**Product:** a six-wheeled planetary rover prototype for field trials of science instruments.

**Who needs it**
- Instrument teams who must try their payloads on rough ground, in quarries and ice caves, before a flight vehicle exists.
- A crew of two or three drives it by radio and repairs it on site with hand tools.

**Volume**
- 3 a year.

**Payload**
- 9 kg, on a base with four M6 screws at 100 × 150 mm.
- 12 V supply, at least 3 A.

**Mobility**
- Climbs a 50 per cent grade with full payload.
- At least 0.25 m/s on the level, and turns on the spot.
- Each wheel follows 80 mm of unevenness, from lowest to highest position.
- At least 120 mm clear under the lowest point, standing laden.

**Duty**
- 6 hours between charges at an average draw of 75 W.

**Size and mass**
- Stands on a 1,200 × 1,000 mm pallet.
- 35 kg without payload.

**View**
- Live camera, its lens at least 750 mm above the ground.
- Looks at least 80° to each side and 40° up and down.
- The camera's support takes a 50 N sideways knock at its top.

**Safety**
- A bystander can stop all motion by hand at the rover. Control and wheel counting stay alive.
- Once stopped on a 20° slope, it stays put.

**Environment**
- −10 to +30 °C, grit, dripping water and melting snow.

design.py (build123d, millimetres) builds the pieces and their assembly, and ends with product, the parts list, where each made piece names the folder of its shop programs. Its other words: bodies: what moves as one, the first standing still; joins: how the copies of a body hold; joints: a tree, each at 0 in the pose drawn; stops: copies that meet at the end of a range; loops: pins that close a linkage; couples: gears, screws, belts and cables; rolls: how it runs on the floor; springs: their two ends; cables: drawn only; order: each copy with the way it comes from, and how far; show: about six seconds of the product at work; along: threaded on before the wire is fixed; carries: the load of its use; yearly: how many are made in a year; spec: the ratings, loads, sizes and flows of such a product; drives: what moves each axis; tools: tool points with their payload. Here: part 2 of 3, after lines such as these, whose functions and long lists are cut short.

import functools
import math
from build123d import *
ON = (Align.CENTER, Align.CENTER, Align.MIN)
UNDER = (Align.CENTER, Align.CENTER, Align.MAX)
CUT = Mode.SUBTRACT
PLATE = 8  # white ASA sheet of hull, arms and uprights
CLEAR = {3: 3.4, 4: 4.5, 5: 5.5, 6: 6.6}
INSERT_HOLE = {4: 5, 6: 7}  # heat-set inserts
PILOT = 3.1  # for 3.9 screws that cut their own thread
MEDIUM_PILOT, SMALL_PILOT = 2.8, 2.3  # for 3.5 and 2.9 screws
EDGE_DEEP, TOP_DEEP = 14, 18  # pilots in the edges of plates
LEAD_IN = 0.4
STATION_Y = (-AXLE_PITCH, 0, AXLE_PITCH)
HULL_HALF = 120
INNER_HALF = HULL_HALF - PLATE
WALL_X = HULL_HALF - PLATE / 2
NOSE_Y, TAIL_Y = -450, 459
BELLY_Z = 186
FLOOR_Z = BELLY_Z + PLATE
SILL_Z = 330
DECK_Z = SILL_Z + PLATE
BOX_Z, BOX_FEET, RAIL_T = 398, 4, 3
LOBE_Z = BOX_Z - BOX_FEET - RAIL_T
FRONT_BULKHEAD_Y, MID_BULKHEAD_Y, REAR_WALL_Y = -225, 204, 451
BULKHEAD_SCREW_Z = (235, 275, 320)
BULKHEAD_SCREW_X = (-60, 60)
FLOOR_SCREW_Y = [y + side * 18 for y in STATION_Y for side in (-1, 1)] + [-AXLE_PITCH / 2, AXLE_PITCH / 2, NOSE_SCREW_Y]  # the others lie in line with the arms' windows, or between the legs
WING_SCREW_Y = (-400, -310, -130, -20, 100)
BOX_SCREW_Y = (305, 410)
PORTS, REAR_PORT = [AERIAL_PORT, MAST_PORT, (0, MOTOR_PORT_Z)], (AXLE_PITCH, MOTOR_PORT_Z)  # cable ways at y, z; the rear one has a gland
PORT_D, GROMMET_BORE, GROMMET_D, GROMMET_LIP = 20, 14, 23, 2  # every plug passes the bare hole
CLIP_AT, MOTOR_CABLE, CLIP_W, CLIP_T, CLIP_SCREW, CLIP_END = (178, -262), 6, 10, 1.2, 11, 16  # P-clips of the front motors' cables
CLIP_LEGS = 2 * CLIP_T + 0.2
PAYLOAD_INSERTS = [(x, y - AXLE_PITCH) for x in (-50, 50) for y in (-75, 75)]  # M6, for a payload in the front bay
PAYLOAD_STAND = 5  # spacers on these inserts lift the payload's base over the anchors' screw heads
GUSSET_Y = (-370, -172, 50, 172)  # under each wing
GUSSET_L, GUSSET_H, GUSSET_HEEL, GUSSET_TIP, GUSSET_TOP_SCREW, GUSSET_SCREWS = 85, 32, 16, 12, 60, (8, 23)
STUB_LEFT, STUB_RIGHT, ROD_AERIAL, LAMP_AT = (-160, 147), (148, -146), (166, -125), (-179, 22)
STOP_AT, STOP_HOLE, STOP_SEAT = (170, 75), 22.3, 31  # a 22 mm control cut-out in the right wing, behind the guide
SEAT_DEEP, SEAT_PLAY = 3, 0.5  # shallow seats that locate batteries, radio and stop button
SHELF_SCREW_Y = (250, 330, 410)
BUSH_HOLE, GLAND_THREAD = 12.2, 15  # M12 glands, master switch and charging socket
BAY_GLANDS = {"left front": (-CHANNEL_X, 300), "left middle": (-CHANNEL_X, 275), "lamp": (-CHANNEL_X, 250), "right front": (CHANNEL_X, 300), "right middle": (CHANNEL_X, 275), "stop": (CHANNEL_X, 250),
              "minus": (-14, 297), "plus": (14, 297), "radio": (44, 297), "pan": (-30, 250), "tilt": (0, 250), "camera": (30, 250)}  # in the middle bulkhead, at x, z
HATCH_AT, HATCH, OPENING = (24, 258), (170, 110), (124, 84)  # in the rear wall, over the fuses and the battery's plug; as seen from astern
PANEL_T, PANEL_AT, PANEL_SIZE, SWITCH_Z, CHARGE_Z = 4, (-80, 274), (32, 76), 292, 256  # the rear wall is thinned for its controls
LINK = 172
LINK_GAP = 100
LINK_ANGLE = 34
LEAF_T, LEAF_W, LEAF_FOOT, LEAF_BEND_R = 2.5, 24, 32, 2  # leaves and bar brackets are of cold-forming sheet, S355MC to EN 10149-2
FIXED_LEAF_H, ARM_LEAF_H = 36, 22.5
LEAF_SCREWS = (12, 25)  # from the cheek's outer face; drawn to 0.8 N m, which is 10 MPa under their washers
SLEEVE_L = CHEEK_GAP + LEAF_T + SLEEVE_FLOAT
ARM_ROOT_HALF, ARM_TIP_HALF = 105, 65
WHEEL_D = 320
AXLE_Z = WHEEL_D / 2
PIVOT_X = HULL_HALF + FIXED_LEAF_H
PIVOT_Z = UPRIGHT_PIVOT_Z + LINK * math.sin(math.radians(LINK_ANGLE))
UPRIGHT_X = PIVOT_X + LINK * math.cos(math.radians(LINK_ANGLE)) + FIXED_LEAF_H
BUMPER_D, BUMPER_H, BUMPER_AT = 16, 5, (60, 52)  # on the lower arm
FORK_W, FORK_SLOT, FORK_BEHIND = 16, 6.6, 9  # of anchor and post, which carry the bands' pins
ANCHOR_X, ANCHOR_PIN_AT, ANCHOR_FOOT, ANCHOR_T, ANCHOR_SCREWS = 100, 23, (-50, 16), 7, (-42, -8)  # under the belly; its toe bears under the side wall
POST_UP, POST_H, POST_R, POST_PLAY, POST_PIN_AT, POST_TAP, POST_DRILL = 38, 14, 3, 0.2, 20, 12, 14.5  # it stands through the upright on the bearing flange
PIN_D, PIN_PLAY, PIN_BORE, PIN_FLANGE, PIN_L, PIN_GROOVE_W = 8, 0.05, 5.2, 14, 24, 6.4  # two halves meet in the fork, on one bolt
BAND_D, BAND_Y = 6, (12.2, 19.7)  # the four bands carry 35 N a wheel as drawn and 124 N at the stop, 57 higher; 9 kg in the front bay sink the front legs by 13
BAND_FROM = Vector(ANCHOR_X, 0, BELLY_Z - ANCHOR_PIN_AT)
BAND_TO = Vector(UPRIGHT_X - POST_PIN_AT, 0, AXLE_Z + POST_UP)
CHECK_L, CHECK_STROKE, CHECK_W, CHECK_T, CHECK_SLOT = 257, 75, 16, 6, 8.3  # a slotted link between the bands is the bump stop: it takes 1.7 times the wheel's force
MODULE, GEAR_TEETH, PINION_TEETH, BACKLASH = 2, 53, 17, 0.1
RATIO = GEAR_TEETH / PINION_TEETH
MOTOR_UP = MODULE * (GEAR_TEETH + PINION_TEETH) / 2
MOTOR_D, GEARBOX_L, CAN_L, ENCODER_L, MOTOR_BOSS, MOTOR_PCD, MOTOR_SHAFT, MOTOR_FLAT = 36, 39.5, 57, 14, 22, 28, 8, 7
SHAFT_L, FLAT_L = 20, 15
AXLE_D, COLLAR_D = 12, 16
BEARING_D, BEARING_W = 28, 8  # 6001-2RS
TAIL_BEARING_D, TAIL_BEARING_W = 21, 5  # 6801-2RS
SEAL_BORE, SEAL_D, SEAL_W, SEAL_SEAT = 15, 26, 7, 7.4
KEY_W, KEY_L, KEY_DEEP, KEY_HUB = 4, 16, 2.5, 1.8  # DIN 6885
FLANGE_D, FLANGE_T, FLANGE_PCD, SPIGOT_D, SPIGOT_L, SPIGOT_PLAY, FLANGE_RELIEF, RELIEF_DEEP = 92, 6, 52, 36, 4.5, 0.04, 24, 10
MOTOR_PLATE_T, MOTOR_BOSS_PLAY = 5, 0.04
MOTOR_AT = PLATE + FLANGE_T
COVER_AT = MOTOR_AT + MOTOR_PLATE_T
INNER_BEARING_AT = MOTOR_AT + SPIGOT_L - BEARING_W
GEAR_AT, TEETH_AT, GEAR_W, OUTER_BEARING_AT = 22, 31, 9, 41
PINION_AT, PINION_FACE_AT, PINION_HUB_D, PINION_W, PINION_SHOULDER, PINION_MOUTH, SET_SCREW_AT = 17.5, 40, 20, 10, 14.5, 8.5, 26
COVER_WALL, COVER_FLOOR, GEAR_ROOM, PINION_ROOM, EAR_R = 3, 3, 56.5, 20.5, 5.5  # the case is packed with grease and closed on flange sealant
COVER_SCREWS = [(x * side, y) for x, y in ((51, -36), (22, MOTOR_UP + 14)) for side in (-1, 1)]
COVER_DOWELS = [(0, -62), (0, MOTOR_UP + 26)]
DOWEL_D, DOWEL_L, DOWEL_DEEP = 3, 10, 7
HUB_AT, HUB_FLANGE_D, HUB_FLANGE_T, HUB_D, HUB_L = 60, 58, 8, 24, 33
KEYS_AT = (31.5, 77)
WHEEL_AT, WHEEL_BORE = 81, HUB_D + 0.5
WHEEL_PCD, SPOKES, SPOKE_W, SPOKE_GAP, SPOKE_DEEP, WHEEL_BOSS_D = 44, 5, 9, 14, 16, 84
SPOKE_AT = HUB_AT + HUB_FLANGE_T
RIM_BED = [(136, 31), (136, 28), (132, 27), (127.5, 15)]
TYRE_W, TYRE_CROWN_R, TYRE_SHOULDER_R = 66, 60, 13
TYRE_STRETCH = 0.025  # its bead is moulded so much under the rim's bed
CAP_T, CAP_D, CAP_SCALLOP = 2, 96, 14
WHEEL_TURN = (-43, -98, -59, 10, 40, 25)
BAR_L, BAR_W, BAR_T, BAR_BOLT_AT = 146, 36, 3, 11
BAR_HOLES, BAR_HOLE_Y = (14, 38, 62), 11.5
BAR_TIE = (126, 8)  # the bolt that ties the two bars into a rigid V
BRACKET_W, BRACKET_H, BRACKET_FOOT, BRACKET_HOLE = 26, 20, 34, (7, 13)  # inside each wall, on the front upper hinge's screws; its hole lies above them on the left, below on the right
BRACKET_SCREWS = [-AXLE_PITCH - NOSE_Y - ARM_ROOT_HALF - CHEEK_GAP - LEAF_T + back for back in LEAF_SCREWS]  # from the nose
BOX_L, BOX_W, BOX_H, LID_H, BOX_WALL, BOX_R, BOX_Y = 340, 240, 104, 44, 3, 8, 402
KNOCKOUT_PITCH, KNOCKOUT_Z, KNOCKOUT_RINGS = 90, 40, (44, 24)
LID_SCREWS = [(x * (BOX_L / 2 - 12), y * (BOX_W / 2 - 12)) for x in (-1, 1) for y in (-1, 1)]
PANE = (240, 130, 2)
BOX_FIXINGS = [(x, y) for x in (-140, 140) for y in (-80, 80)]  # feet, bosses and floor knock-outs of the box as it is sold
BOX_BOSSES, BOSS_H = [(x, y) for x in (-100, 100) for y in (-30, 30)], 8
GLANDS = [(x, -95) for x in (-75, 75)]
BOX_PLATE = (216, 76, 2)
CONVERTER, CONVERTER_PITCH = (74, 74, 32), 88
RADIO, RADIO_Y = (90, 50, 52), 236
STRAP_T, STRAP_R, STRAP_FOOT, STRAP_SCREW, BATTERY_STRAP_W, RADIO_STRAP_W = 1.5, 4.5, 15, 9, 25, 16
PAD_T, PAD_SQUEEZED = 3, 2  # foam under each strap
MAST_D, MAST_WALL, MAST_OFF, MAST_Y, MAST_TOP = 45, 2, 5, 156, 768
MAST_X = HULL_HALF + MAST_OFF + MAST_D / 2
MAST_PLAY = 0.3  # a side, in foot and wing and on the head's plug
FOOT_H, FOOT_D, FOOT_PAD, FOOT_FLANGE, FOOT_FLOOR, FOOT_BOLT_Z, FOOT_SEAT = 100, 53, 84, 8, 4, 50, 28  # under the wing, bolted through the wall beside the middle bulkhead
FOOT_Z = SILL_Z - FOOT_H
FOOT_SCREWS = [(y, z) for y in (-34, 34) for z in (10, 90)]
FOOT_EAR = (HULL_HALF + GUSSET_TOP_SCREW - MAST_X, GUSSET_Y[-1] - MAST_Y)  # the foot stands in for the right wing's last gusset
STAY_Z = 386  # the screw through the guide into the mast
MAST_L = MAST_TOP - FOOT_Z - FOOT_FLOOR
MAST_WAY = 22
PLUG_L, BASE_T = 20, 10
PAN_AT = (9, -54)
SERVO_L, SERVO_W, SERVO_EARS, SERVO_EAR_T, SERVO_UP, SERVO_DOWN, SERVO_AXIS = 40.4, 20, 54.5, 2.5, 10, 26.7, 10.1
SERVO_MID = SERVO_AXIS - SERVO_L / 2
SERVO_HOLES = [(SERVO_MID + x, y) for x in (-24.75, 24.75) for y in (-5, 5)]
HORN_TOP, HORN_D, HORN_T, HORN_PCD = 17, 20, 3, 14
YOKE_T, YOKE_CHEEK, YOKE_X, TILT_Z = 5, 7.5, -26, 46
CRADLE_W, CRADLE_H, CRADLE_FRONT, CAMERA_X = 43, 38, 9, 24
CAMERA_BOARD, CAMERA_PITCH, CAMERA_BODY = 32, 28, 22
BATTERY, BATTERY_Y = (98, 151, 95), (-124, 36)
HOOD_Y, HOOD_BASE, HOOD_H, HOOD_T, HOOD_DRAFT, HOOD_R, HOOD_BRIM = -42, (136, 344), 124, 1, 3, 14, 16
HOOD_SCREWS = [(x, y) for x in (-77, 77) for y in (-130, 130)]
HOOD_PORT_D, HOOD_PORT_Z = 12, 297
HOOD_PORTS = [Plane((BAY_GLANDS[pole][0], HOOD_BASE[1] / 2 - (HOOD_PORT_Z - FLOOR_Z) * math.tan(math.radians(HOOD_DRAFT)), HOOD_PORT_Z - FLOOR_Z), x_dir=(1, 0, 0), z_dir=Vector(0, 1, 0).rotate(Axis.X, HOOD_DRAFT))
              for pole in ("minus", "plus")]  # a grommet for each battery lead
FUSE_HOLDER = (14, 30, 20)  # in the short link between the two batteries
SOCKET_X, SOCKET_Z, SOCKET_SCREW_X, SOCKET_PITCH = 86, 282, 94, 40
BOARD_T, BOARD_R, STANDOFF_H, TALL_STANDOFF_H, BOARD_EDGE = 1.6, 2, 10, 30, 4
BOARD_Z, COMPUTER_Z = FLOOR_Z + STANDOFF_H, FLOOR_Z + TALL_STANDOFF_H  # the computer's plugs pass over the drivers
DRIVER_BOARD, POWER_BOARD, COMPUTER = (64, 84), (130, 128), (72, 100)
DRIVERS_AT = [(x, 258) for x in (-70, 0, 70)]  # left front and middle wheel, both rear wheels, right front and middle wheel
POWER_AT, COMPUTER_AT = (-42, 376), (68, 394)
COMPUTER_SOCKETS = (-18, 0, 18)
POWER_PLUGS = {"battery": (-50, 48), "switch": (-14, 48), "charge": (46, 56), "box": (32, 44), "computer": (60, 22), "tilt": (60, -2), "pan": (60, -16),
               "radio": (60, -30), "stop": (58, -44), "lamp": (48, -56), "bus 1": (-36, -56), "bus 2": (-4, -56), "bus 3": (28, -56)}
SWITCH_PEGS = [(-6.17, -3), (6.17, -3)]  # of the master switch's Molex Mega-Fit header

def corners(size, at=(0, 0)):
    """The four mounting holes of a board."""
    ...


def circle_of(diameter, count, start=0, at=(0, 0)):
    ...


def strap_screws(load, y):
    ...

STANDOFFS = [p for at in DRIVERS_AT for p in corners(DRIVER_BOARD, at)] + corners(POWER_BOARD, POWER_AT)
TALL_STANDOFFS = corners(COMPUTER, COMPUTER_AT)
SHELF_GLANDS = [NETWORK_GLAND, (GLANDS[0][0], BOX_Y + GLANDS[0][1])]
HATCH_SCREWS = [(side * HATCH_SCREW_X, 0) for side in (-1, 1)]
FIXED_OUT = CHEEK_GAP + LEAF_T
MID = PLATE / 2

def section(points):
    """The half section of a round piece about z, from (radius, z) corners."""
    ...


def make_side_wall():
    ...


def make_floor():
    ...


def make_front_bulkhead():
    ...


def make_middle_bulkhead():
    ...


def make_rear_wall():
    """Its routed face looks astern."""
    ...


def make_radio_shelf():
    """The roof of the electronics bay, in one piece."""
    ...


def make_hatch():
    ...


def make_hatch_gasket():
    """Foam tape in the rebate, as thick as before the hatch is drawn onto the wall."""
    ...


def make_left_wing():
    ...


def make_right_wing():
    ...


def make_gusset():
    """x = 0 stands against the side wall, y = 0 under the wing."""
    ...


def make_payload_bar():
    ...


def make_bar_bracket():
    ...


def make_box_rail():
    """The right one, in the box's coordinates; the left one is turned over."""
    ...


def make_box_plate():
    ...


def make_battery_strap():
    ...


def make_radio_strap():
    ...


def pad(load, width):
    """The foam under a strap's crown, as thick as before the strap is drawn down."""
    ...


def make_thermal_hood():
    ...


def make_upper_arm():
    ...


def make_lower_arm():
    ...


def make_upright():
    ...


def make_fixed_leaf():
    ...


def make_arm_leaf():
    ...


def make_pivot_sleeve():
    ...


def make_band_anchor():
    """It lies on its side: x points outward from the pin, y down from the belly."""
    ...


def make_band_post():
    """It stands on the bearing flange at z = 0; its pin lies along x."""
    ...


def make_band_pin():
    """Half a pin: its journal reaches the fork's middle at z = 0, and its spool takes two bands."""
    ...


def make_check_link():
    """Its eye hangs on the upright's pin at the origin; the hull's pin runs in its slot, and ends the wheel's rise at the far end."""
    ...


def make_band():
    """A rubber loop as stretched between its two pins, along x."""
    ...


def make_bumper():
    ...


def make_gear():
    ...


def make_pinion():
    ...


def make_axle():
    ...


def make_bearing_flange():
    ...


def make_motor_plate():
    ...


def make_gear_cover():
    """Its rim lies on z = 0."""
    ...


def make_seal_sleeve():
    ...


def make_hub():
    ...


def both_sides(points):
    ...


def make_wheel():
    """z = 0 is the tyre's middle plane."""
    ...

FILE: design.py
def make_tyre():
    r, half = WHEEL_D / 2, TYRE_W / 2
    shoulder = r - TYRE_CROWN_R + math.sqrt(TYRE_CROWN_R**2 - half**2)
    lip = [(RIM_BED[0][0] + 4, half), RIM_BED[0]]
    bead = [(radius * (1 - TYRE_STRETCH), width - 0.5) for radius, width in RIM_BED]
    with BuildPart() as tyre:
        with BuildSketch(Plane.XZ) as profile:
            with BuildLine():
                Polyline(*both_sides([(shoulder, half), *lip, *bead]))
                ThreePointArc((shoulder, -half), (r, 0), (shoulder, half))
            make_face()
            fillet(profile.vertices().group_by(Axis.X)[-1], TYRE_SHOULDER_R)
        revolve(axis=Axis.Z)
    return tyre.part


def make_hub_cap():
    with BuildPart() as cap:
        with BuildSketch() as star:
            Circle(CAP_D / 2)
            with PolarLocations(CAP_D / 2 + 4, SPOKES, 180 / SPOKES):
                Circle(CAP_SCALLOP, mode=CUT)
            fillet(star.vertices().filter_by(lambda v: abs(v.Y) > 0.01), 3)
            Circle(WHEEL_BORE / 2, mode=CUT)
            with PolarLocations(WHEEL_PCD / 2, SPOKES):
                Circle(CLEAR[5] / 2, mode=CUT)
        extrude(amount=CAP_T)
    return cap.part


# ================================================================ Mast and camera head

def make_mast_foot():
    """A long socket on the mast's axis, with a flange against the side wall and an ear under the wing."""
    reach = MAST_X - HULL_HALF
    with BuildPart() as foot:
        with BuildSketch():
            Circle(FOOT_D / 2)
            Rectangle(reach, FOOT_D - FOOT_FLANGE, align=(Align.MAX, Align.CENTER))
            with Locations((-reach, 0)):
                Rectangle(FOOT_FLANGE, FOOT_PAD, align=(Align.MIN, Align.CENTER))
        extrude(amount=FOOT_H)
        with BuildSketch(Plane.XY.offset(FOOT_H)):
            SlotCenterPoint((FOOT_EAR[0] / 2, FOOT_EAR[1] / 2), FOOT_EAR, 12)
        extrude(amount=-TOP_DEEP)
        with Locations(Plane.YZ), Locations((0, FOOT_BOLT_Z)):
            Cylinder(7, FOOT_SEAT, align=ON)  # flat seat for the bolt
            Cylinder(CLEAR[5] / 2, 2 * FOOT_D, mode=CUT)
        with Locations((0, 0, FOOT_H)):
            CounterSinkHole(MAST_D / 2 + MAST_PLAY, MAST_D / 2 + 1, FOOT_H - FOOT_FLOOR, 90)
            Hole(MAST_WAY / 2)
            with Locations(FOOT_EAR):
                Hole(PILOT / 2, EDGE_DEEP)
        with Locations(Plane.YZ.offset(-reach)), Locations(*FOOT_SCREWS):
            Cylinder(CLEAR[5] / 2, FOOT_FLANGE, align=ON, mode=CUT)
    return foot.part


def make_mast():
    with BuildPart() as mast:
        Cylinder(MAST_D / 2, MAST_L, align=ON)
        Hole(MAST_D / 2 - MAST_WALL)
        with Locations(Plane.YZ):
            with Locations((0, FOOT_BOLT_Z - FOOT_FLOOR)):
                Cylinder(CLEAR[5] / 2, 2 * MAST_D, mode=CUT)
            with Locations((0, STAY_Z - MAST_TOP + MAST_L)):
                Cylinder(PILOT / 2, MAST_D, align=UNDER, mode=CUT)
            with Locations((0, MAST_L - PLUG_L / 2)):
                Cylinder(CLEAR[3] / 2, 2 * MAST_D, mode=CUT)
    return mast.part


def servo_seat(side):
    """Window and screw pilots for a standard servo, in the servo's coordinates. It is open to one side, where the servo slides in with its lead."""
    with BuildSketch() as seat:
        with Locations((SERVO_MID, side * SERVO_W / 2)):
            Rectangle(SERVO_L + 0.6, 2 * SERVO_W + 0.6)
        with Locations(*SERVO_HOLES):
            Circle(MEDIUM_PILOT / 2)
    return seat.sketch


PAN_SERVO = Pos(*PAN_AT, BASE_T) * Rot(0, 0, -90)  # on the head base
TILT_SERVO = Plane((YOKE_X, 0, TILT_Z), x_dir=(0, -1, 0), z_dir=(1, 0, 0)).location  # on the yoke


def make_head_base():
    with BuildPart() as base:
        Cylinder(MAST_D / 2 - MAST_WALL - MAST_PLAY, PLUG_L, align=UNDER)
        chamfer(base.edges().group_by(Axis.Z)[0], 1)
        with BuildSketch():
            Circle(MAST_D / 2)
            with Locations((PAN_AT[0], PAN_AT[1] - SERVO_MID + 2)):
                RectangleRounded(SERVO_W + 10, SERVO_EARS + 10, 3)
        extrude(amount=BASE_T)
        extrude(PAN_SERVO * servo_seat(1), BASE_T, dir=(0, 0, -1), mode=CUT)
        Hole(MAST_WAY / 2)
        with Locations(Plane.YZ.shift_origin((0, 0, -PLUG_L / 2))):
            Cylinder(SMALL_PILOT / 2, MAST_D, mode=CUT)
    return base.part


def horn_seat():
    with BuildSketch() as seat:
        Circle(6.5 / 2)
        with PolarLocations(HORN_PCD / 2, 4, 45):
            Circle(CLEAR[3] / 2)
    return seat.sketch


def make_yoke():
    """It stands on the pan servo's horn and carries the tilt servo."""
    with BuildPart() as yoke:
        with BuildSketch():
            with Locations(((YOKE_X - YOKE_T + 20) / 2, 0)):
                RectangleRounded(20 - YOKE_X + YOKE_T, 40, 2)
        extrude(amount=YOKE_T)
        with BuildSketch(Plane.YZ.offset(YOKE_X)) as cheek:
            Polygon((-20, 0), (20, 0), (40, TILT_Z - 16), (40, TILT_Z + 15), (-20, TILT_Z + 15), align=None)
            fillet(cheek.vertices().filter_by(lambda v: v.Y > 1), 4)
        extrude(amount=-YOKE_CHEEK)
        with BuildSketch(Plane.XZ.offset(-14)):
            Polygon((YOKE_X, YOKE_T), (YOKE_X + 14, YOKE_T), (YOKE_X, YOKE_T + 18), align=None)  # rib
        extrude(amount=-3)
        extrude(TILT_SERVO * servo_seat(-1), YOKE_CHEEK, dir=(-1, 0, 0), mode=CUT)
        extrude(horn_seat(), YOKE_T, dir=(0, 0, 1), mode=CUT)
    return yoke.part


def make_cradle():
    """x is the tilt axis, from the horn's face; the camera looks along -y."""
    with BuildPart() as cradle:
        with BuildSketch(Plane.XZ.offset(CRADLE_FRONT)):
            with Locations((CRADLE_W / 2, 0)):
                RectangleRounded(CRADLE_W, CRADLE_H, 2)
            with Locations((CAMERA_X, 0)):
                Rectangle(CAMERA_BODY + 0.6, CAMERA_BODY + 0.6, mode=CUT)
                with GridLocations(CAMERA_PITCH, CAMERA_PITCH, 2, 2):
                    Circle(1.7 / 2, mode=CUT)
        extrude(amount=5)
        with BuildSketch(Plane.YZ):
            Circle(12)
            Rectangle(CRADLE_FRONT + 3, 24, align=(Align.MAX, Align.CENTER))
            add(horn_seat(), mode=CUT)
        extrude(amount=YOKE_T)
    return cradle.part


# ================================================================ Circuit boards

def board(size):
    with BuildPart() as bare:
        with BuildSketch():
            RectangleRounded(*size, BOARD_R)
            with Locations(*corners(size)):
                Circle(3.2 / 2, mode=CUT)
        extrude(amount=BOARD_T)
    return bare.part


def make_driver_board():
    return board(DRIVER_BOARD)


def make_power_board():
    with BuildPart() as bare:
        add(board(POWER_BOARD))
        with Locations(POWER_PLUGS["switch"]), Locations(*SWITCH_PEGS):
            Hole(3 / 2)
    return bare.part


# ================================================================ Bought units

def make_gearbox():
    with BuildPart() as box:
        Cylinder(MOTOR_D / 2, GEARBOX_L, align=UNDER)
        chamfer(box.edges().filter_by(GeomType.CIRCLE), LEAD_IN)
        Cylinder(MOTOR_BOSS / 2, 2.5, align=ON)
        with PolarLocations(MOTOR_PCD / 2, 4, 45):
            Cylinder(3 / 2, 14, mode=CUT)
        Cylinder(MOTOR_SHAFT / 2 + 0.1, 14, mode=CUT)
    return box.part


MOTOR_PLUG = (0, 23, -GEARBOX_L - CAN_L - 4)  # on top of the tail, so that the cable stays above both arms


def make_motor_can():
    with BuildPart() as can:
        with Locations((0, 0, -GEARBOX_L)):
            Cylinder(35.8 / 2, CAN_L, align=UNDER)
            fillet(can.edges().group_by(Axis.Z)[0], 1)
            Cylinder(16, CAN_L + ENCODER_L, align=UNDER)  # encoder under its cap
        with Locations(MOTOR_PLUG):
            with Locations((0, 4, 0)):
                Box(15, 13, 14, align=(Align.CENTER, Align.MAX, Align.MIN))  # six-way angle plug
    return can.part


def make_motor_shaft():
    with BuildPart() as shaft:
        with Locations((0, 0, -7)):
            Cylinder(MOTOR_SHAFT / 2, SHAFT_L + 7, align=ON)
        chamfer(shaft.edges().group_by(Axis.Z)[-1], LEAD_IN)
        with Locations((MOTOR_FLAT, 0, SHAFT_L - FLAT_L)):
            Box(MOTOR_SHAFT, MOTOR_SHAFT, FLAT_L, align=ON, mode=CUT)
    return shaft.part


def ring(inside, outside, height):
    with BuildPart() as piece:
        Cylinder(outside / 2, height, align=ON)
        Hole(inside / 2)
    return piece.part


def race(inside, outside, height):
    """One ring of a ball bearing, with its broken edges."""
    with BuildPart() as piece:
        add(ring(inside, outside, height))
        chamfer(piece.edges().filter_by(GeomType.CIRCLE), 0.3)
    return piece.part


def make_shaft_seal():
    r, out = SEAL_BORE / 2, SEAL_D / 2
    with BuildPart() as seal:
        revolve(section([(out - 0.4, 0), (out, 0.7), (out, 6.3), (out - 0.4, SEAL_W), (out - 1.5, SEAL_W), (out - 1.5, 2), (r + 2.1, 2), (r + 2.8, 4.6), (r + 2.1, 6.6), (r + 1.6, 6.6),
                         (r, 5), (r + 1.4, 2), (r + 1.5, 0)]), Axis.Z)
    return seal.part


def make_key():
    with BuildPart() as key:
        with BuildSketch():
            SlotOverall(KEY_L, KEY_W)
        extrude(amount=KEY_W)
    return key.part


def make_servo_case():
    with BuildPart() as case:
        with BuildSketch(Plane.XY.offset(-SERVO_DOWN)):
            with Locations((SERVO_MID, 0)):
                RectangleRounded(SERVO_L, SERVO_W, 1)
        extrude(amount=SERVO_DOWN + SERVO_UP)
        with BuildSketch():
            with Locations((SERVO_MID, 0)):
                RectangleRounded(SERVO_EARS, SERVO_W, 1.6)
            with Locations(*SERVO_HOLES):
                Circle(4.4 / 2, mode=CUT)
        extrude(amount=SERVO_EAR_T)
        with Locations((0, 0, SERVO_UP)):
            Cylinder(13 / 2, 1.6, align=ON)
            Cylinder(6.1 / 2, 4, mode=CUT)
    return case.part


def make_servo_horn():
    """Output spline, round horn and its screw."""
    with BuildPart() as horn:
        with Locations((0, 0, HORN_TOP)):
            Cylinder(HORN_D / 2, HORN_T, align=UNDER)
            Cylinder(9 / 2, 5, align=UNDER)
            Cylinder(5.9 / 2, HORN_TOP - SERVO_UP + 2, align=UNDER)
            Cylinder(5.5 / 2, 1.8, align=ON)
            with PolarLocations(HORN_PCD / 2, 4, 45):
                Hole(3 / 2, HORN_T)
    return horn.part


def make_camera():
    """Its board's front lies on z = 0, and it looks along +z."""
    with BuildPart() as camera:
        Box(CAMERA_BOARD, CAMERA_BOARD, BOARD_T, align=UNDER)
        with GridLocations(CAMERA_PITCH, CAMERA_PITCH, 2, 2):
            Hole(2.4 / 2)
        Box(10, 5, 6, align=UNDER)  # USB plug
        with BuildSketch():
            RectangleRounded(CAMERA_BODY, CAMERA_BODY, 2)
        extrude(amount=14)
        Cylinder(8, 22, align=ON)
        with Locations((0, 0, 22)):
            CounterSinkHole(3, 6.5, 3, 120)
    return camera.part


def make_box():
    with BuildPart() as box:
        with BuildSketch():
            RectangleRounded(BOX_L, BOX_W, BOX_R)
        extrude(amount=BOX_H)
        with BuildSketch(Plane.XY.offset(BOX_WALL)):
            RectangleRounded(BOX_L - 2 * BOX_WALL, BOX_W - 2 * BOX_WALL, BOX_R - BOX_WALL)
            with Locations(*LID_SCREWS):
                RectangleRounded(20, 20, 5, mode=CUT)
        extrude(amount=BOX_H, mode=CUT)
        with BuildSketch(Plane.XZ.offset(BOX_W / 2 - 1), Plane.XZ.offset(-BOX_W / 2)):  # knock-outs
            with Locations(*[(k * KNOCKOUT_PITCH, KNOCKOUT_Z) for k in (-1, 0, 1)]):
                for d in KNOCKOUT_RINGS:
                    Circle(d / 2)
                    Circle(d / 2 - 1.5, mode=CUT)
        extrude(amount=1, mode=CUT)
        with Locations(*[(x, y, BOX_WALL) for x, y in BOX_BOSSES]):
            Cylinder(5, BOSS_H, align=ON)
            Cylinder(PILOT / 2, BOSS_H, align=ON, mode=CUT)
        with Locations(*[(x, y, BOX_H) for x, y in LID_SCREWS]):
            Hole(PILOT / 2, TOP_DEEP)
        with Locations(*BOX_FIXINGS):
            Cylinder(8, BOX_FEET, align=UNDER)
            Cylinder(CLEAR[5] / 2, 2 * BOX_FEET, mode=CUT)
        with Locations(*GLANDS):
            Cylinder(BUSH_HOLE / 2, BOX_WALL, align=ON, mode=CUT)  # knocked out
    return box.part


LID_SEAT = 6


def make_box_lid():
    with BuildPart() as lid:
        with BuildSketch():
            RectangleRounded(BOX_L, BOX_W, BOX_R)
        extrude(amount=LID_H)
        fillet(lid.edges().group_by(Axis.Z)[-1], 4)
        with BuildSketch(Plane.XY.offset(-4)):  # skirt over the joint
            RectangleRounded(BOX_L + 5, BOX_W + 5, BOX_R + 2.5)
        extrude(amount=10)
        chamfer(lid.edges().filter_by_position(Axis.Z, 5.9, 6.1).filter_by(lambda e: abs(e.center().X) > BOX_L / 2 + 1 or abs(e.center().Y) > BOX_W / 2 + 1 or e.geom_type == GeomType.CIRCLE and e.radius > BOX_R + 1), 2)
        with BuildSketch():
            RectangleRounded(BOX_L + 0.6, BOX_W + 0.6, BOX_R + 0.3)
        extrude(amount=-4, mode=CUT)
        with BuildSketch():
            RectangleRounded(BOX_L - 2 * BOX_WALL, BOX_W - 2 * BOX_WALL, BOX_R - BOX_WALL)
            with Locations(*LID_SCREWS):
                RectangleRounded(20, 20, 5, mode=CUT)
        extrude(amount=LID_H - BOX_WALL - 1, mode=CUT)
        with BuildSketch(Plane.XY.offset(LID_H)):
            RectangleRounded(PANE[0] + 0.6, PANE[1] + 0.6, 8)
        extrude(amount=-PANE[2], mode=CUT)
        with BuildSketch():
            RectangleRounded(PANE[0] - 20, PANE[1] - 20, 6)
        extrude(amount=LID_H, mode=CUT)
        with Locations(*[(x, y, LID_H) for x, y in LID_SCREWS]):
            CounterBoreHole(CLEAR[4] / 2, 5.5, LID_H - LID_SEAT)
    return lid.part


def make_lid_pane():
    with BuildPart() as pane:
        with BuildSketch():
            RectangleRounded(*PANE[:2], 8)
        extrude(amount=PANE[2])
    return pane.part


def make_gland():
    with BuildPart() as gland:
        with BuildSketch():
            RegularPolygon(15 / 2, 6, major_radius=False)
        extrude(amount=13)
        Cylinder(7, 21, align=ON)
        fillet(gland.edges().group_by(Axis.Z)[-1], 3)
        Cylinder(12 / 2, GLAND_THREAD, align=UNDER)
        Hole(6.5 / 2)
    return gland.part


def grommet(hole, bore, outside, lip, wall):
    """The wall lies between z = 0 and its thickness."""
    with BuildPart() as rubber:
        with Locations((0, 0, -lip), (0, 0, wall)):
            Cylinder(outside / 2, lip, align=ON)
        fillet(rubber.edges().filter_by(GeomType.CIRCLE), 0.4 * lip)
        Cylinder(hole / 2, wall, align=ON)
        Hole(bore / 2)
    return rubber.part


def make_cable_clip():
    """The cable runs along y over the origin; the screw is at +x."""
    r, bend = (MOTOR_CABLE + CLIP_T) / 2, 1 + CLIP_T / 2
    loop_z, leg_z = r + CLIP_T / 2, CLIP_LEGS - CLIP_T / 2
    fall = math.asin((loop_z - leg_z - bend) / (r + bend))
    bend_x = (r + bend) * math.cos(fall)
    with BuildPart() as clip:
        with BuildLine(Plane.XZ) as path:
            Line((CLIP_END, CLIP_T / 2), (0, CLIP_T / 2))
            CenterArc((0, loop_z), r, -90, -270 - math.degrees(fall))
            CenterArc((bend_x, leg_z + bend), bend, 180 - math.degrees(fall), 90 + math.degrees(fall))
            Line((bend_x, leg_z), (CLIP_END, leg_z))
        with BuildSketch(Plane((CLIP_END, 0, CLIP_T / 2), x_dir=(0, 1, 0), z_dir=(-1, 0, 0))):
            Rectangle(CLIP_W, CLIP_T)
        sweep(path=path.line)
        with Locations((CLIP_SCREW, 0)):
            Cylinder(4.4 / 2, 4 * CLIP_LEGS, mode=CUT)
        fillet(clip.edges().filter_by(Axis.Z).group_by(Axis.X)[-1], 0.4 * CLIP_W)
    return clip.part


def make_converter():
    with BuildPart() as converter:
        Box(*CONVERTER, align=ON)
        with Locations((0, 0, CONVERTER[2])):
            with GridLocations(8, 0, 9, 1):
                Box(4, CONVERTER[1], 6, align=UNDER, mode=CUT)  # fins
        Box(CONVERTER_PITCH + 12, 30, 2, align=ON)
        with GridLocations(CONVERTER_PITCH, 0, 2, 1):
            Hole(CLEAR[4] / 2)
    return converter.part


def block(size):
    with BuildPart() as case:
        with BuildSketch():
            RectangleRounded(*size[:2], 6)
        extrude(amount=size[2])
        fillet(case.edges().group_by(Axis.Z)[-1], 4)
    return case.part


TERMINALS = [(side * 20, BATTERY[1] / 2 - 25) for side in (-1, 1)]


def make_battery():
    with BuildPart() as battery:
        add(block(BATTERY))
        with Locations(*[(x, y, BATTERY[2]) for x, y in TERMINALS]):
            Box(8, 12, 10, align=ON)  # 6.3 tabs in their boots
    return battery.part


def make_fuse_holder():
    with BuildPart() as holder:
        Box(*FUSE_HOLDER, align=ON)
        fillet(holder.edges().group_by(Axis.Z)[-1], 3)
    return holder.part


RADIO_COAX = (-10, 2, 14)


def make_radio():
    with BuildPart() as radio:
        add(block(RADIO))
        with Locations(*[(x, -17, RADIO[2]) for x in RADIO_COAX]):
            Cylinder(3.5, 6, align=ON)  # SMA sockets
    return radio.part


def make_computer():
    with BuildPart() as computer:
        add(board(COMPUTER))
        with Locations((0, 5, BOARD_T)):
            Box(44, 44, 16, align=ON)  # heat sink
            with Locations((0, 0, 4)):
                with GridLocations(6, 0, 7, 1):
                    Box(3.5, 44, 12, align=ON, mode=CUT)
        with Locations(*[(x, 11 - COMPUTER[1] / 2, BOARD_T) for x in COMPUTER_SOCKETS]):
            Box(15, 20, 14, align=ON)  # network and USB sockets
        with Locations((4 - COMPUTER[0] / 2, 20, BOARD_T)):
            Box(6, 22, 9, align=ON)  # supply and bus header
    return computer.part


def make_payload_socket():
    with BuildPart() as socket:
        Box(36, 54, 22, align=UNDER)
        fillet(socket.edges().filter_by(Axis.Z), 3)
        with Locations(*[(SOCKET_SCREW_X - SOCKET_X, side * SOCKET_PITCH / 2) for side in (-1, 1)]):
            Hole(4 / 2, 10)
        with Locations((-10, -12), (-10, 12)):
            Hole(11 / 2, 6)
    return socket.part


def aerial(diameter, height):
    with BuildPart() as whip:
        Cylinder(diameter / 2, height, align=ON)
        fillet(whip.edges().group_by(Axis.Z)[-1], diameter / 3)
        with BuildSketch():
            RegularPolygon(diameter / 2 + 2.5, 6)
        extrude(amount=6)
        Cylinder(6 / 2, PLATE + 7, align=UNDER)
    return whip.part


def make_status_lamp():
    with BuildPart() as lamp:
        Cylinder(6, 16, align=ON)
        Cylinder(4.5, 21, align=ON)
        fillet(lamp.edges().group_by(Axis.Z)[-1], 3)
        Cylinder(8 / 2, PLATE + 8, align=UNDER)
    return lamp.part


def make_stop_body():
    with BuildPart() as body:
        Cylinder(29.5 / 2, 11, align=ON)
        fillet(body.edges().group_by(Axis.Z)[-1], 1.2)
        Cylinder(22 / 2, 13, align=UNDER)
        with Locations((0, 0, 11)):
            Hole(9.2, 6)
    return body.part


def make_stop_head():
    with BuildPart() as head:
        with Locations((0, 0, 20)):
            Cylinder(20, 19, align=ON)
            fillet(head.edges().group_by(Axis.Z)[-1], 9.5)
            Cylinder(9, 10, align=UNDER)
    return head.part


def make_stop_contacts():
    with BuildPart() as contacts:
        with Locations((0, 0, -13)):
            Cylinder(15, 28, align=UNDER)  # under a sealed cap
        fillet(contacts.edges().group_by(Axis.Z)[0], 2)
    return contacts.part


def make_master_switch():
    """The case seats behind the panel at z = 0."""
    with BuildPart() as switch:
        Box(29, 17.5, 20, align=UNDER)
        Cylinder(12 / 2, 12, align=ON)
        with Locations(Location((0, 0, 10), (0, -8, 0))):
            Cone(2, 3, 19, align=ON)
        with Locations((-9.5, 0, -20), (0, 0, -20)):
            Box(0.8, 6.3, 8, align=UNDER)
    return switch.part


def make_charge_socket():
    with BuildPart() as socket:
        Cylinder(13.8 / 2, 2, align=ON)
        Cylinder(12 / 2, 14, align=UNDER)
        with Locations((0, 0, 2)):
            Hole(6.3 / 2, 10)
        with Locations((0, 0, -14), (0, -4, -14)):
            Box(2.5, 0.5, 4.5, align=UNDER)
    return socket.part


# ================================================================ Fasteners

def socket_screw(d, length, head, key):
    """head: its half section above the shank, from the shank outward and up to the axis."""
    with BuildPart() as screw:
        revolve(section([(0, -length), (0.39 * d, -length), (d / 2, 0.12 * d - length), *head]), Axis.Z)
        with BuildSketch(Plane.XY.offset(head[-1][1])):
            RegularPolygon(key / 2, 6, major_radius=False)
        extrude(amount=-0.35 * d, mode=CUT)
    return screw.part


HEX_KEY = {3: 2, 4: 2.5, 5: 3, 6: 4}


def cap_screw(d, length):
    r = {3: 5.5, 4: 7, 5: 8.5, 6: 10}[d] / 2
    return socket_screw(d, length, [(d / 2, 0), (r, 0), (r, 0.9 * d), (r - 0.1 * d, d), (0, d)], HEX_KEY[d] * 1.25)


def button_screw(d, length):
    r, high = {3: 5.7, 4: 7.6, 5: 9.5, 6: 10.5}[d] / 2, 0.55 * d
    return socket_screw(d, length, [(d / 2, 0), (r, 0), (r, 0.15 * high), (0.8 * r, 0.65 * high), (0.42 * r + 0.1, high), (0, high)], HEX_KEY[d])


def washer_screw(d, length):
    """A button head screw with a captive wide washer, 1 thick, which lies on z = 0."""
    with BuildPart() as screw:
        with Locations((0, 0, 1)):
            add(button_screw(d, length))
        Cylinder(1.5 * d, 1, align=ON)
    return screw.part


def make_thumb_screw():
    with BuildPart() as screw:
        with Locations((0, 0, 9.5)):
            Cylinder(16 / 2, 3.5, align=UNDER)
        chamfer(screw.edges(), LEAD_IN)
        Cylinder(8 / 2, 8, align=ON)
        Cylinder(4 / 2, 16, align=UNDER)
        chamfer(screw.edges().group_by(Axis.Z)[0], LEAD_IN)
    return screw.part


def insert(d):
    with BuildPart() as bush:
        Cylinder(INSERT_HOLE[d] / 2, PLATE, align=UNDER)
        Hole(d / 2)
    return bush.part


def sunk_screw(d, length):
    return socket_screw(d, length, [(d / 2, -0.62 * d), (1.12 * d, 0), (0, 0)], HEX_KEY[d])


def set_screw(d, length):
    return socket_screw(d, length, [(d / 2, 0), (0, 0)], d / 2)


def tapping_screw(d, length):
    r, high = 0.95 * d, 0.83 * d
    with BuildPart() as screw:
        revolve(section([(0, -length), (0.1 * d, -length), (d / 2, 0.8 * d - length), (d / 2, 0), (r, 0), (r, 0.55 * high), (0.65 * r, high), (0, high)]), Axis.Z)
        with Locations((0, 0, high)):
            Box(d, d / 5, d / 2, align=UNDER, mode=CUT)
            Box(d / 5, d, d / 2, align=UNDER, mode=CUT)
    return screw.part


def nut(d, flats, height, collar=0):
    with BuildPart() as hexagon:
        with BuildSketch():
            RegularPolygon(flats / 2, 6, major_radius=False)
        extrude(amount=height)
        if collar:
            Cylinder(0.46 * flats, height + collar, align=ON)
        Hole(d / 2)
    return hexagon.part


def standoff(height):
    with BuildPart() as pillar:
        with BuildSketch():
            RegularPolygon(5.5 / 2, 6, major_radius=False)
        extrude(amount=height)
        Cylinder(3 / 2, 6, align=UNDER)
        with Locations((0, 0, height)):
            Hole(3 / 2, 6)
    return pillar.part


def make_dowel():
    with BuildPart() as dowel:
        Cylinder(DOWEL_D / 2, DOWEL_L, align=ON)
        chamfer(dowel.edges().filter_by(GeomType.CIRCLE), 0.3)
    return dowel.part


# ================================================================ Places

def facing(at, out, x_dir=None):
    """A place whose z points along out."""
    return Plane(at, x_dir=x_dir, z_dir=out).location


FLIP = Rot(180, 0, 0)
UP, DOWN, AHEAD, ASTERN = (0, 0, 1), (0, 0, -1), (0, -1, 0), (0, 1, 0)
LEGS = [(side, y) for side in (-1, 1) for y in STATION_Y]
LEG_NAMES = [f"{side} {place}" for side in ("left", "right") for place in ("front", "middle", "rear")]
STATIONS = [Pos(0, y, 0) * Rot(0, 0, 90 - 90 * side) for side, y in LEGS]  # x points outward

# Within a station
LOWER_ARM = Pos(PIVOT_X, 0, PIVOT_Z) * Rot(0, LINK_ANGLE, 0) * Pos(0, 0, ARM_LEAF_H)
UPPER_ARM = Pos(PIVOT_X, 0, PIVOT_Z + LINK_GAP) * Rot(0, LINK_ANGLE, 0) * FLIP * Pos(0, 0, ARM_LEAF_H)
DRIVE = facing((UPRIGHT_X, 0, AXLE_Z), (1, 0, 0), (0, 1, 0))
MOTOR = DRIVE * Pos(0, MOTOR_UP, MOTOR_AT)
# Eight hinges: lower arm at hull and upright, then upper arm likewise, a pair at each
ARM_LEAVES = [plate * FLIP * Pos(along, 0, 0) * Rot(0, 0, turn) * Pos(0, half, 0) for plate in (LOWER_ARM, UPPER_ARM) for along, half in ((0, ARM_ROOT_HALF), (LINK, ARM_TIP_HALF)) for turn in (0, 180)]
PIVOTS = [place * facing((0, 0, ARM_LEAF_H), (0, 1, 0), (1, 0, 0)) for place in ARM_LEAVES]
FIXED_LEAVES = [facing(pivot.position + Vector(out * -FIXED_LEAF_H, way * FIXED_OUT, 0), (out, 0, 0), (0, 0, -out * way))
                for pivot, out in zip(PIVOTS, (1, 1, -1, -1) * 2) for way in [math.copysign(1, pivot.position.Y)]]
LEAF_SCREW_PLACES = [Pos(0, -back, -PLATE) * FLIP for back in LEAF_SCREWS]
LEAF_NUT_PLACES = [Pos(0, -back, LEAF_T) for back in LEAF_SCREWS]
ANCHOR = facing((ANCHOR_X, -FORK_W / 2, BELLY_Z), ASTERN, (1, 0, 0))
ANCHOR_HOLES = [Pos(ANCHOR_X + x, 0, FLOOR_Z) for x in ANCHOR_SCREWS]
POST = DRIVE * Pos(0, POST_UP, PLATE) * Rot(0, 180, 0)
PINS = [facing(at, out) for at in (BAND_FROM, BAND_TO) for out in (AHEAD, ASTERN)]
BANDS = [Plane(BAND_FROM + Vector(0, side * y, 0), x_dir=BAND_TO - BAND_FROM, z_dir=(BAND_TO - BAND_FROM).cross(Vector(0, 1, 0))).location for side in (-1, 1) for y in BAND_Y]
CHECK = facing(BAND_TO, ASTERN, BAND_FROM - BAND_TO) * Pos(0, 0, -CHECK_T / 2)
BUMPERS = [LOWER_ARM * Pos(BUMPER_AT[0], side * BUMPER_AT[1], PLATE) * FLIP for side in (-1, 1)]


def everywhere(*places):
    return [station * place for station in STATIONS for place in places]


AXLES = [station * DRIVE * Rot(0, 0, turn) for station, turn in zip(STATIONS, WHEEL_TURN)]
PINIONS = [station * DRIVE * Pos(0, MOTOR_UP, 0) * Rot(0, 0, 180 / PINION_TEETH - turn * RATIO) for station, turn in zip(STATIONS, WHEEL_TURN)]
WALLS = [facing((x, 0, 0), (1, 0, 0), (0, 1, 0)) for x in (-HULL_HALF, INNER_HALF)]
CROSS_WALLS = [facing((0, y + MID, 0), AHEAD, (1, 0, 0)) for y in (FRONT_BULKHEAD_Y, MID_BULKHEAD_Y)]
STERN = facing((0, REAR_WALL_Y - MID, 0), ASTERN, (-1, 0, 0))
HATCH_SEAT = STERN * Pos(*HATCH_AT, PLATE)
SIDE_SCREWS = [(y, BELLY_Z + MID) for y in FLOOR_SCREW_Y] + [(y, z) for y in (FRONT_BULKHEAD_Y, MID_BULKHEAD_Y, REAR_WALL_Y) for z in BULKHEAD_SCREW_Z]
SHELF_SCREWS = [Pos(x, y, DECK_Z) for x in BULKHEAD_SCREW_X for y in (MID_BULKHEAD_Y, REAR_WALL_Y)] + [facing((side * HULL_HALF, y, SILL_Z + MID), (side, 0, 0)) for side in (-1, 1) for y in SHELF_SCREW_Y]
BRACKETS = [facing((side * INNER_HALF, NOSE_Y, PIVOT_Z + LINK_GAP), (-side, 0, 0), (0, 0, -side)) for side in (-1, 1)]
BRACKET_HOLES = [facing((bracket * Pos(BRACKET_HOLE[0], 0, BRACKET_HOLE[1])).position, AHEAD, (1, 0, 0)) for bracket in BRACKETS]


def leaf_screw_place(place):
    """The screws of the front upper hinges hold the bars' brackets too."""
    shared = any((place.position - (bracket * Pos(0, -back, 0)).position).length < 1 for bracket in BRACKETS for back in BRACKET_SCREWS)
    return place * Pos(0, 0, LEAF_T * shared)

def bar_place(side, hole, stand):
    """A bar hangs by the first hole of its upper row, and leans to meet the other one at the tie bolt."""
    hang = lambda which: Vector(BAR_HOLES[0], -which * BAR_HOLE_Y)
    own, other = Vector(BAR_TIE) - hang(side), Vector(BAR_TIE) - hang(-side)
    across = 2 * side * Vector(BRACKET_HOLE[1] - INNER_HALF, BRACKET_HOLE[0])
    sag = math.acos((own.length**2 + across.length**2 - other.length**2) / (2 * own.length * across.length))
    return hole * Rot(0, 0, math.degrees(math.atan2(across.Y, across.X) + side * sag - math.atan2(own.Y, own.X))) * Pos(Vector(0, 0, stand) - hang(side))


BARS = [bar_place(*bar) for bar in zip((-1, 1), BRACKET_HOLES, (BAR_T, 0))]
GUSSETS = [Pos(0, y, 0) * Rot(0, 0, 90 - 90 * side) * facing((HULL_HALF, MID, SILL_Z), AHEAD, (1, 0, 0)) for side, ys in ((-1, GUSSET_Y), (1, GUSSET_Y[:-1])) for y in ys]
CLIPS = [facing((side * CLIP_AT[0], CLIP_AT[1], SILL_Z), DOWN, (side, 0, 0)) for side in (-1, 1)]
AERIAL_STUDS = [facing((*p, SILL_Z), DOWN) for p in (STUB_LEFT, STUB_RIGHT, ROD_AERIAL)]
BOX = Pos(0, BOX_Y, BOX_Z)
RAILS = [BOX * Pos(0, 0, -BOX_FEET - RAIL_T / 2) * Rot(0, turn, 0) * Pos(0, 0, -RAIL_T / 2) for turn in (180, 0)]
BOX_SHELF = BOX * Pos(0, 0, BOX_WALL + BOSS_H + BOX_PLATE[2])
GLAND_SEATS = ([(facing((x, MID_BULKHEAD_Y - MID, z), AHEAD), PLATE) for x, z in BAY_GLANDS.values()] + [(facing((side * HULL_HALF, *REAR_PORT), (side, 0, 0)), PLATE) for side in (-1, 1)]
               + [(Pos(*p, DECK_Z), PLATE) for p in SHELF_GLANDS] + [(BOX * Pos(*p) * FLIP, BOX_WALL) for p in GLANDS])  # each with its wall's thickness
STOP_BUTTON = Pos(*STOP_AT, DECK_Z - SEAT_DEEP)
SWITCH, CHARGE = [STERN * Pos(PANEL_AT[0], z, PANEL_T) * Rot(0, 0, -90) for z in (SWITCH_Z, CHARGE_Z)]
HOOD = Pos(0, HOOD_Y, FLOOR_Z)
BATTERIES = [Pos(0, y, FLOOR_Z - SEAT_DEEP) * Rot(0, 0, turn) for y, turn in zip(BATTERY_Y, (0, 180))]  # their terminals face each other
FUSE_AT = (TERMINALS[1][0], sum(BATTERY_Y) / 2, FLOOR_Z - SEAT_DEEP + BATTERY[2])
SOCKET = facing((SOCKET_X, FRONT_BULKHEAD_Y + MID, SOCKET_Z), AHEAD, (1, 0, 0))
FOOT = Pos(MAST_X, MAST_Y, FOOT_Z)
FOOT_HOLES = [facing((INNER_HALF, MAST_Y + y, FOOT_Z + z), (-1, 0, 0)) for y, z in (*FOOT_SCREWS, (0, FOOT_BOLT_Z))]
STAY = facing((INNER_HALF, MAST_Y, STAY_Z), (-1, 0, 0))
HEAD = Pos(MAST_X, MAST_Y, MAST_TOP)
YOKE = HEAD * Pos(*PAN_AT, BASE_T + HORN_TOP)
SERVOS = [HEAD * PAN_SERVO, YOKE * TILT_SERVO]
CRADLE = YOKE * Pos(YOKE_X + HORN_TOP, 0, TILT_Z)
CAMERA = CRADLE * facing((CAMERA_X, -CRADLE_FRONT, 0), AHEAD, (1, 0, 0))


def copies(piece, places):
    return [piece.moved(place) for place in places]


if __name__ == "__main__":
    edge_screw, short_screw, medium_screw, small_screw = tapping_screw(3.9, 19), tapping_screw(3.9, 9.5), tapping_screw(3.5, 9.5), tapping_screw(2.9, 9.5)
    lock_nut, small_lock_nut, panel_nut, wide_washer = nut(5, 8, 4.7, 1.5), nut(4, 7, 3.2, 1.8), nut(12, 14, 2.5), ring(4.3, 12, 1)
    hinge_screw, large_washer = washer_screw(4, 20), ring(5.3, 15, 1)
    assembly = Compound(children=[
        Pos(0, 0, BELLY_Z) * make_floor(),  # Floor-1
        *copies(insert(6), [Pos(*p, FLOOR_Z) for p in PAYLOAD_INSERTS]),  # Payload insert
        *copies(ring(6.4, 18, PAYLOAD_STAND), [Pos(*p, FLOOR_Z) for p in PAYLOAD_INSERTS]),  # Payload spacer
        *copies(make_side_wall(), WALLS),  # Side wall
        CROSS_WALLS[0] * make_front_bulkhead(),  # Front bulkhead-1
        CROSS_WALLS[1] * make_middle_bulkhead(),  # Middle bulkhead-1
        STERN * make_rear_wall(),  # Rear wall-1
        Pos(0, 0, SILL_Z) * make_radio_shelf(),  # Radio shelf-1
        HATCH_SEAT * make_hatch(),  # Hatch-1
        HATCH_SEAT * Pos(0, 0, -PAD_SQUEEZED) * make_hatch_gasket(),  # Hatch gasket-1
        *copies(insert(4), [HATCH_SEAT * Pos(*p) for p in HATCH_SCREWS]),  # Hatch insert
        *copies(make_thumb_screw(), [HATCH_SEAT * Pos(*p, PLATE) for p in HATCH_SCREWS]),  # Hatch screw
        Pos(0, 0, SILL_Z) * make_left_wing(),  # Left wing-1
        Pos(0, 0, SILL_Z) * make_right_wing(),  # Right wing-1
        *copies(edge_screw, [facing((side * HULL_HALF, y, z), (side, 0, 0)) for side in (-1, 1) for y, z in SIDE_SCREWS]),  # Side screw
        *copies(edge_screw, [facing((x, y, BELLY_Z), DOWN) for y in (FRONT_BULKHEAD_Y, MID_BULKHEAD_Y, REAR_WALL_Y) for x in BULKHEAD_SCREW_X]),  # Floor screw
        *copies(edge_screw, [facing((side * INNER_HALF, y, SILL_Z + MID), (-side, 0, 0)) for side in (-1, 1) for y in WING_SCREW_Y]),  # Wing screw
        *copies(make_gusset(), GUSSETS),  # Gusset
        *copies(edge_screw, [g * facing((-PLATE, -down, MID), (-1, 0, 0)) for g in GUSSETS for down in GUSSET_SCREWS]),  # Gusset screw
        *copies(edge_screw, [g * facing((GUSSET_TOP_SCREW, PLATE, MID), (0, 1, 0)) for g in GUSSETS] + [FOOT * Pos(*FOOT_EAR, FOOT_H + PLATE)]),  # Deck screw
        *copies(edge_screw, SHELF_SCREWS),  # Shelf screw
        *copies(grommet(PORT_D, GROMMET_BORE, GROMMET_D, GROMMET_LIP, PLATE), [wall * Pos(*port) for wall in WALLS for port in PORTS]),  # Grommet
        *copies(make_gland(), [seat for seat, _ in GLAND_SEATS]),  # Gland
        *copies(nut(12, 18, 5), [seat * Pos(0, 0, -wall) * FLIP for seat, wall in GLAND_SEATS]),  # Gland nut
        *copies(make_cable_clip(), CLIPS),  # Cable clip
        *copies(medium_screw, [clip * Pos(CLIP_SCREW, 0, CLIP_LEGS) for clip in CLIPS]),  # Clip screw
        *copies(make_bar_bracket(), BRACKETS),  # Bar bracket
        *copies(make_payload_bar(), BARS),  # Payload bar
        BRACKET_HOLES[0] * ring(4.3, 8, BAR_T),  # Bar spacer-1
        *copies(button_screw(4, 16), [BRACKET_HOLES[0] * Pos(0, 0, 2 * BAR_T), BRACKET_HOLES[1] * Pos(0, 0, BAR_T)]),  # Bar screw
        BARS[0] * Pos(*BAR_TIE, BAR_T) * button_screw(4, 12),  # Bar bolt-1
        *copies(small_lock_nut, [BARS[1] * Pos(*BAR_TIE) * FLIP] + [hole * Pos(0, 0, -LEAF_T) * FLIP for hole in BRACKET_HOLES]),  # Bar nut

        *copies(make_lower_arm(), everywhere(LOWER_ARM)),  # Lower arm
        *copies(make_upper_arm(), everywhere(UPPER_ARM)),  # Upper arm
        *copies(make_upright(), everywhere(DRIVE)),  # Upright
        *copies(make_arm_leaf(), everywhere(*ARM_LEAVES)),  # Arm leaf
        *copies(make_fixed_leaf(), everywhere(*FIXED_LEAVES)),  # Fixed leaf
        *copies(hinge_screw, everywhere(*[a * b for a in ARM_LEAVES for b in LEAF_SCREW_PLACES])),  # Arm screw
        *copies(small_lock_nut, everywhere(*[a * b for a in ARM_LEAVES for b in LEAF_NUT_PLACES])),  # Arm nut
        *copies(hinge_screw, map(leaf_screw_place, everywhere(*[a * b for a in FIXED_LEAVES for b in LEAF_SCREW_PLACES]))),  # Leaf screw
        *copies(small_lock_nut, everywhere(*[a * b for a in FIXED_LEAVES for b in LEAF_NUT_PLACES])),  # Leaf nut
        *copies(make_pivot_sleeve(), everywhere(*PIVOTS)),  # Pivot sleeve
        *copies(button_screw(5, 14), everywhere(*[p * Pos(0, 0, SLEEVE_L) for p in PIVOTS])),  # Pivot screw
        *copies(lock_nut, everywhere(*[p * Pos(0, 0, -LEAF_T) * FLIP for p in PIVOTS])),  # Pivot nut
        *copies(make_band_anchor(), everywhere(ANCHOR)),  # Band anchor
        *copies(large_washer, everywhere(*ANCHOR_HOLES)),  # Anchor washer
        *copies(button_screw(5, 16), everywhere(*[hole * Pos(0, 0, 1) for hole in ANCHOR_HOLES])),  # Anchor screw
        *copies(make_band_post(), everywhere(POST)),  # Band post
        *copies(sunk_screw(5, 16), everywhere(DRIVE * Pos(0, POST_UP, MOTOR_AT - 0.1))),  # Post screw
        *copies(make_band_pin(), everywhere(*PINS)),  # Band pin
        *copies(cap_screw(5, 55), everywhere(*[pin * Pos(0, 0, PIN_L) for pin in PINS[::2]])),  # Pin bolt
        *copies(lock_nut, everywhere(*[pin * Pos(0, 0, PIN_L) for pin in PINS[1::2]])),  # Pin nut
        *copies(make_band(), everywhere(*BANDS)),  # Band
        *copies(make_check_link(), everywhere(CHECK)),  # Check link
        *copies(make_bumper(), everywhere(*BUMPERS)),  # Droop bumper

        *copies(make_bearing_flange(), everywhere(DRIVE)),  # Bearing flange
        *copies(make_motor_plate(), everywhere(DRIVE * Pos(0, 0, MOTOR_AT))),  # Motor plate
        *copies(wide_washer, everywhere(*[DRIVE * Pos(*p) * FLIP for p in circle_of(FLANGE_PCD, 4, 45)])),  # Flange washer
        *copies(button_screw(4, 20), everywhere(*[DRIVE * Pos(*p, -1) * FLIP for p in circle_of(FLANGE_PCD, 4, 45)])),  # Flange screw
        *copies(make_gearbox(), everywhere(MOTOR)),  # Gearbox
        *copies(make_motor_can(), everywhere(MOTOR)),  # Motor
        *copies(make_motor_shaft(), [p * Pos(0, 0, MOTOR_AT) for p in PINIONS]),  # Motor shaft
        *copies(cap_screw(3, 10), everywhere(*[MOTOR * Pos(*p, MOTOR_PLATE_T) for p in circle_of(MOTOR_PCD, 4, 45)])),  # Motor screw
        *copies(make_pinion(), PINIONS),  # Pinion
        *copies(set_screw(5, 6), [p * facing((MOTOR_FLAT - MOTOR_SHAFT / 2 + 6, 0, SET_SCREW_AT), (1, 0, 0)) for p in PINIONS]),  # Set screw
        *copies(make_axle(), AXLES),  # Axle
        *copies(make_gear(), AXLES),  # Gear
        *copies(make_key(), [a * facing((AXLE_D / 2 - KEY_DEEP, 0, at), (1, 0, 0), UP) for a in AXLES for at in KEYS_AT]),  # Key
        *copies(race(AXLE_D, 17.1, BEARING_W), [a * Pos(0, 0, at) for a in AXLES for at in (INNER_BEARING_AT, OUTER_BEARING_AT)]),  # Axle bearing inner
        *copies(race(17.7, BEARING_D, BEARING_W), everywhere(*[DRIVE * Pos(0, 0, at) for at in (INNER_BEARING_AT, OUTER_BEARING_AT)])),  # Axle bearing outer
        *copies(race(AXLE_D, 14.9, TAIL_BEARING_W), [p * Pos(0, 0, OUTER_BEARING_AT) for p in PINIONS]),  # Tail bearing inner
        *copies(race(15.4, TAIL_BEARING_D, TAIL_BEARING_W), everywhere(DRIVE * Pos(0, MOTOR_UP, OUTER_BEARING_AT))),  # Tail bearing outer
        *copies(make_gear_cover(), everywhere(DRIVE * Pos(0, 0, COVER_AT))),  # Gear cover
        *copies(make_dowel(), everywhere(*[DRIVE * Pos(*p, MOTOR_AT) for p in COVER_DOWELS])),  # Dowel
        *copies(cap_screw(4, 30), everywhere(*[DRIVE * Pos(*p, OUTER_BEARING_AT + COVER_FLOOR) for p in COVER_SCREWS])),  # Cover screw
        *copies(make_shaft_seal(), everywhere(DRIVE * Pos(0, 0, OUTER_BEARING_AT + BEARING_W + SEAL_SEAT) * FLIP)),  # Shaft seal
        *copies(make_seal_sleeve(), [a * Pos(0, 0, OUTER_BEARING_AT + BEARING_W) for a in AXLES]),  # Seal sleeve
        *copies(make_hub(), [a * Pos(0, 0, HUB_AT) for a in AXLES]),  # Hub
        *copies(large_washer, [a * Pos(0, 0, HUB_AT + HUB_L) for a in AXLES]),  # Axle washer
        *copies(cap_screw(5, 12), [a * Pos(0, 0, HUB_AT + HUB_L + 1) for a in AXLES]),  # Axle screw
        *copies(make_wheel(), [a * Pos(0, 0, WHEEL_AT) for a in AXLES]),  # Wheel
        *copies(make_tyre(), [a * Pos(0, 0, WHEEL_AT) for a in AXLES]),  # Tyre
        *copies(make_hub_cap(), [a * Pos(0, 0, SPOKE_AT + SPOKE_DEEP) for a in AXLES]),  # Hub cap
        *copies(button_screw(5, 25), [a * Pos(*p, SPOKE_AT + SPOKE_DEEP + CAP_T) for a in AXLES for p in circle_of(WHEEL_PCD, SPOKES)]),  # Wheel screw

        *copies(make_battery(), BATTERIES),  # Battery
        Pos(*FUSE_AT) * make_fuse_holder(),  # Battery fuse-1
        *copies(make_battery_strap(), [Pos(0, y, FLOOR_Z) for y in BATTERY_Y]),  # Battery strap
        *copies(pad(BATTERY, BATTERY_STRAP_W), [Pos(0, y, FLOOR_Z) for y in BATTERY_Y]),  # Battery pad
        *copies(short_screw, [Pos(*p, FLOOR_Z + STRAP_T) for y in BATTERY_Y for p in strap_screws(BATTERY, y)]),  # Strap screw
        HOOD * make_thermal_hood(),  # Thermal hood-1
        *copies(grommet(HOOD_PORT_D, 6, 14, 2, HOOD_T), [HOOD * port.location for port in HOOD_PORTS]),  # Hood grommet
        *copies(ring(4.3, 9, 0.8), [Pos(x, HOOD_Y + y, FLOOR_Z + HOOD_T) for x, y in HOOD_SCREWS]),  # Hood washer
        *copies(short_screw, [Pos(x, HOOD_Y + y, FLOOR_Z + HOOD_T + 0.8) for x, y in HOOD_SCREWS]),  # Hood screw
        *copies(standoff(STANDOFF_H), [Pos(*p, FLOOR_Z) for p in STANDOFFS]),  # Standoff
        *copies(standoff(TALL_STANDOFF_H), [Pos(*p, FLOOR_Z) for p in TALL_STANDOFFS]),  # Tall standoff
        *copies(make_driver_board(), [Pos(*p, BOARD_Z) for p in DRIVERS_AT]),  # Driver board
        Pos(*POWER_AT, BOARD_Z) * make_power_board(),  # Power board-1
        Pos(*COMPUTER_AT, COMPUTER_Z) * make_computer(),  # Computer-1
        *copies(button_screw(3, 6), [Pos(*p, BOARD_Z + BOARD_T) for p in STANDOFFS] + [Pos(*p, COMPUTER_Z + BOARD_T) for p in TALL_STANDOFFS]),  # Board screw
        STOP_BUTTON * make_stop_body(),  # Stop button-1
        STOP_BUTTON * make_stop_head(),  # Stop head-1
        STOP_BUTTON * Pos(0, 0, SEAT_DEEP - PLATE - 6) * ring(22, 29, 6),  # Stop nut-1
        STOP_BUTTON * make_stop_contacts(),  # Stop contacts-1
        SWITCH * Pos(0, 0, -PANEL_T) * make_master_switch(),  # Master switch-1
        CHARGE * make_charge_socket(),  # Charge socket-1
        *copies(panel_nut, [SWITCH, CHARGE * Pos(0, 0, -PANEL_T) * FLIP]),  # Panel nut
        SOCKET * make_payload_socket(),  # Payload socket-1
        *copies(button_screw(4, 16), [SOCKET * Pos(SOCKET_SCREW_X - SOCKET_X, side * SOCKET_PITCH / 2, PLATE) for side in (-1, 1)]),  # Socket screw

        Pos(0, RADIO_Y, DECK_Z - SEAT_DEEP) * make_radio(),  # Radio-1
        Pos(0, RADIO_Y, DECK_Z) * make_radio_strap(),  # Radio strap-1
        Pos(0, RADIO_Y, DECK_Z) * pad(RADIO, RADIO_STRAP_W),  # Radio pad-1
        *copies(short_screw, [Pos(*p, DECK_Z + STRAP_T) for p in strap_screws(RADIO, RADIO_Y)]),  # Radio screw
        *copies(aerial(9, 42), [Pos(*p, DECK_Z) for p in (STUB_LEFT, STUB_RIGHT)]),  # Stub aerial
        Pos(*ROD_AERIAL, DECK_Z) * aerial(11, 105),  # Rod aerial-1
        *copies(ring(6.4, 18, 1.6), AERIAL_STUDS),  # Aerial washer
        *copies(nut(6, 10, 5.2), [stud * Pos(0, 0, 1.6) for stud in AERIAL_STUDS]),  # Aerial nut
        Pos(*LAMP_AT, DECK_Z) * make_status_lamp(),  # Status lamp-1
        facing((*LAMP_AT, SILL_Z), DOWN) * nut(8, 13, 4),  # Lamp nut-1

        *copies(make_box_rail(), RAILS),  # Box rail
        *copies(edge_screw, [Pos(side * WALL_X, y, LOBE_Z + RAIL_T) for side in (-1, 1) for y in BOX_SCREW_Y]),  # Rail screw
        BOX * make_box(),  # Deck box-1
        *copies(button_screw(5, 20), [BOX * Pos(*p, BOX_WALL) for p in BOX_FIXINGS]),  # Box screw
        *copies(lock_nut, [BOX * Pos(*p, -BOX_FEET - RAIL_T) * FLIP for p in BOX_FIXINGS]),  # Box nut
        BOX_SHELF * Pos(0, 0, -BOX_PLATE[2]) * make_box_plate(),  # Box plate-1
        *copies(short_screw, [BOX_SHELF * Pos(*p) for p in BOX_BOSSES]),  # Plate screw
        BOX_SHELF * make_converter(),  # Payload converter-1
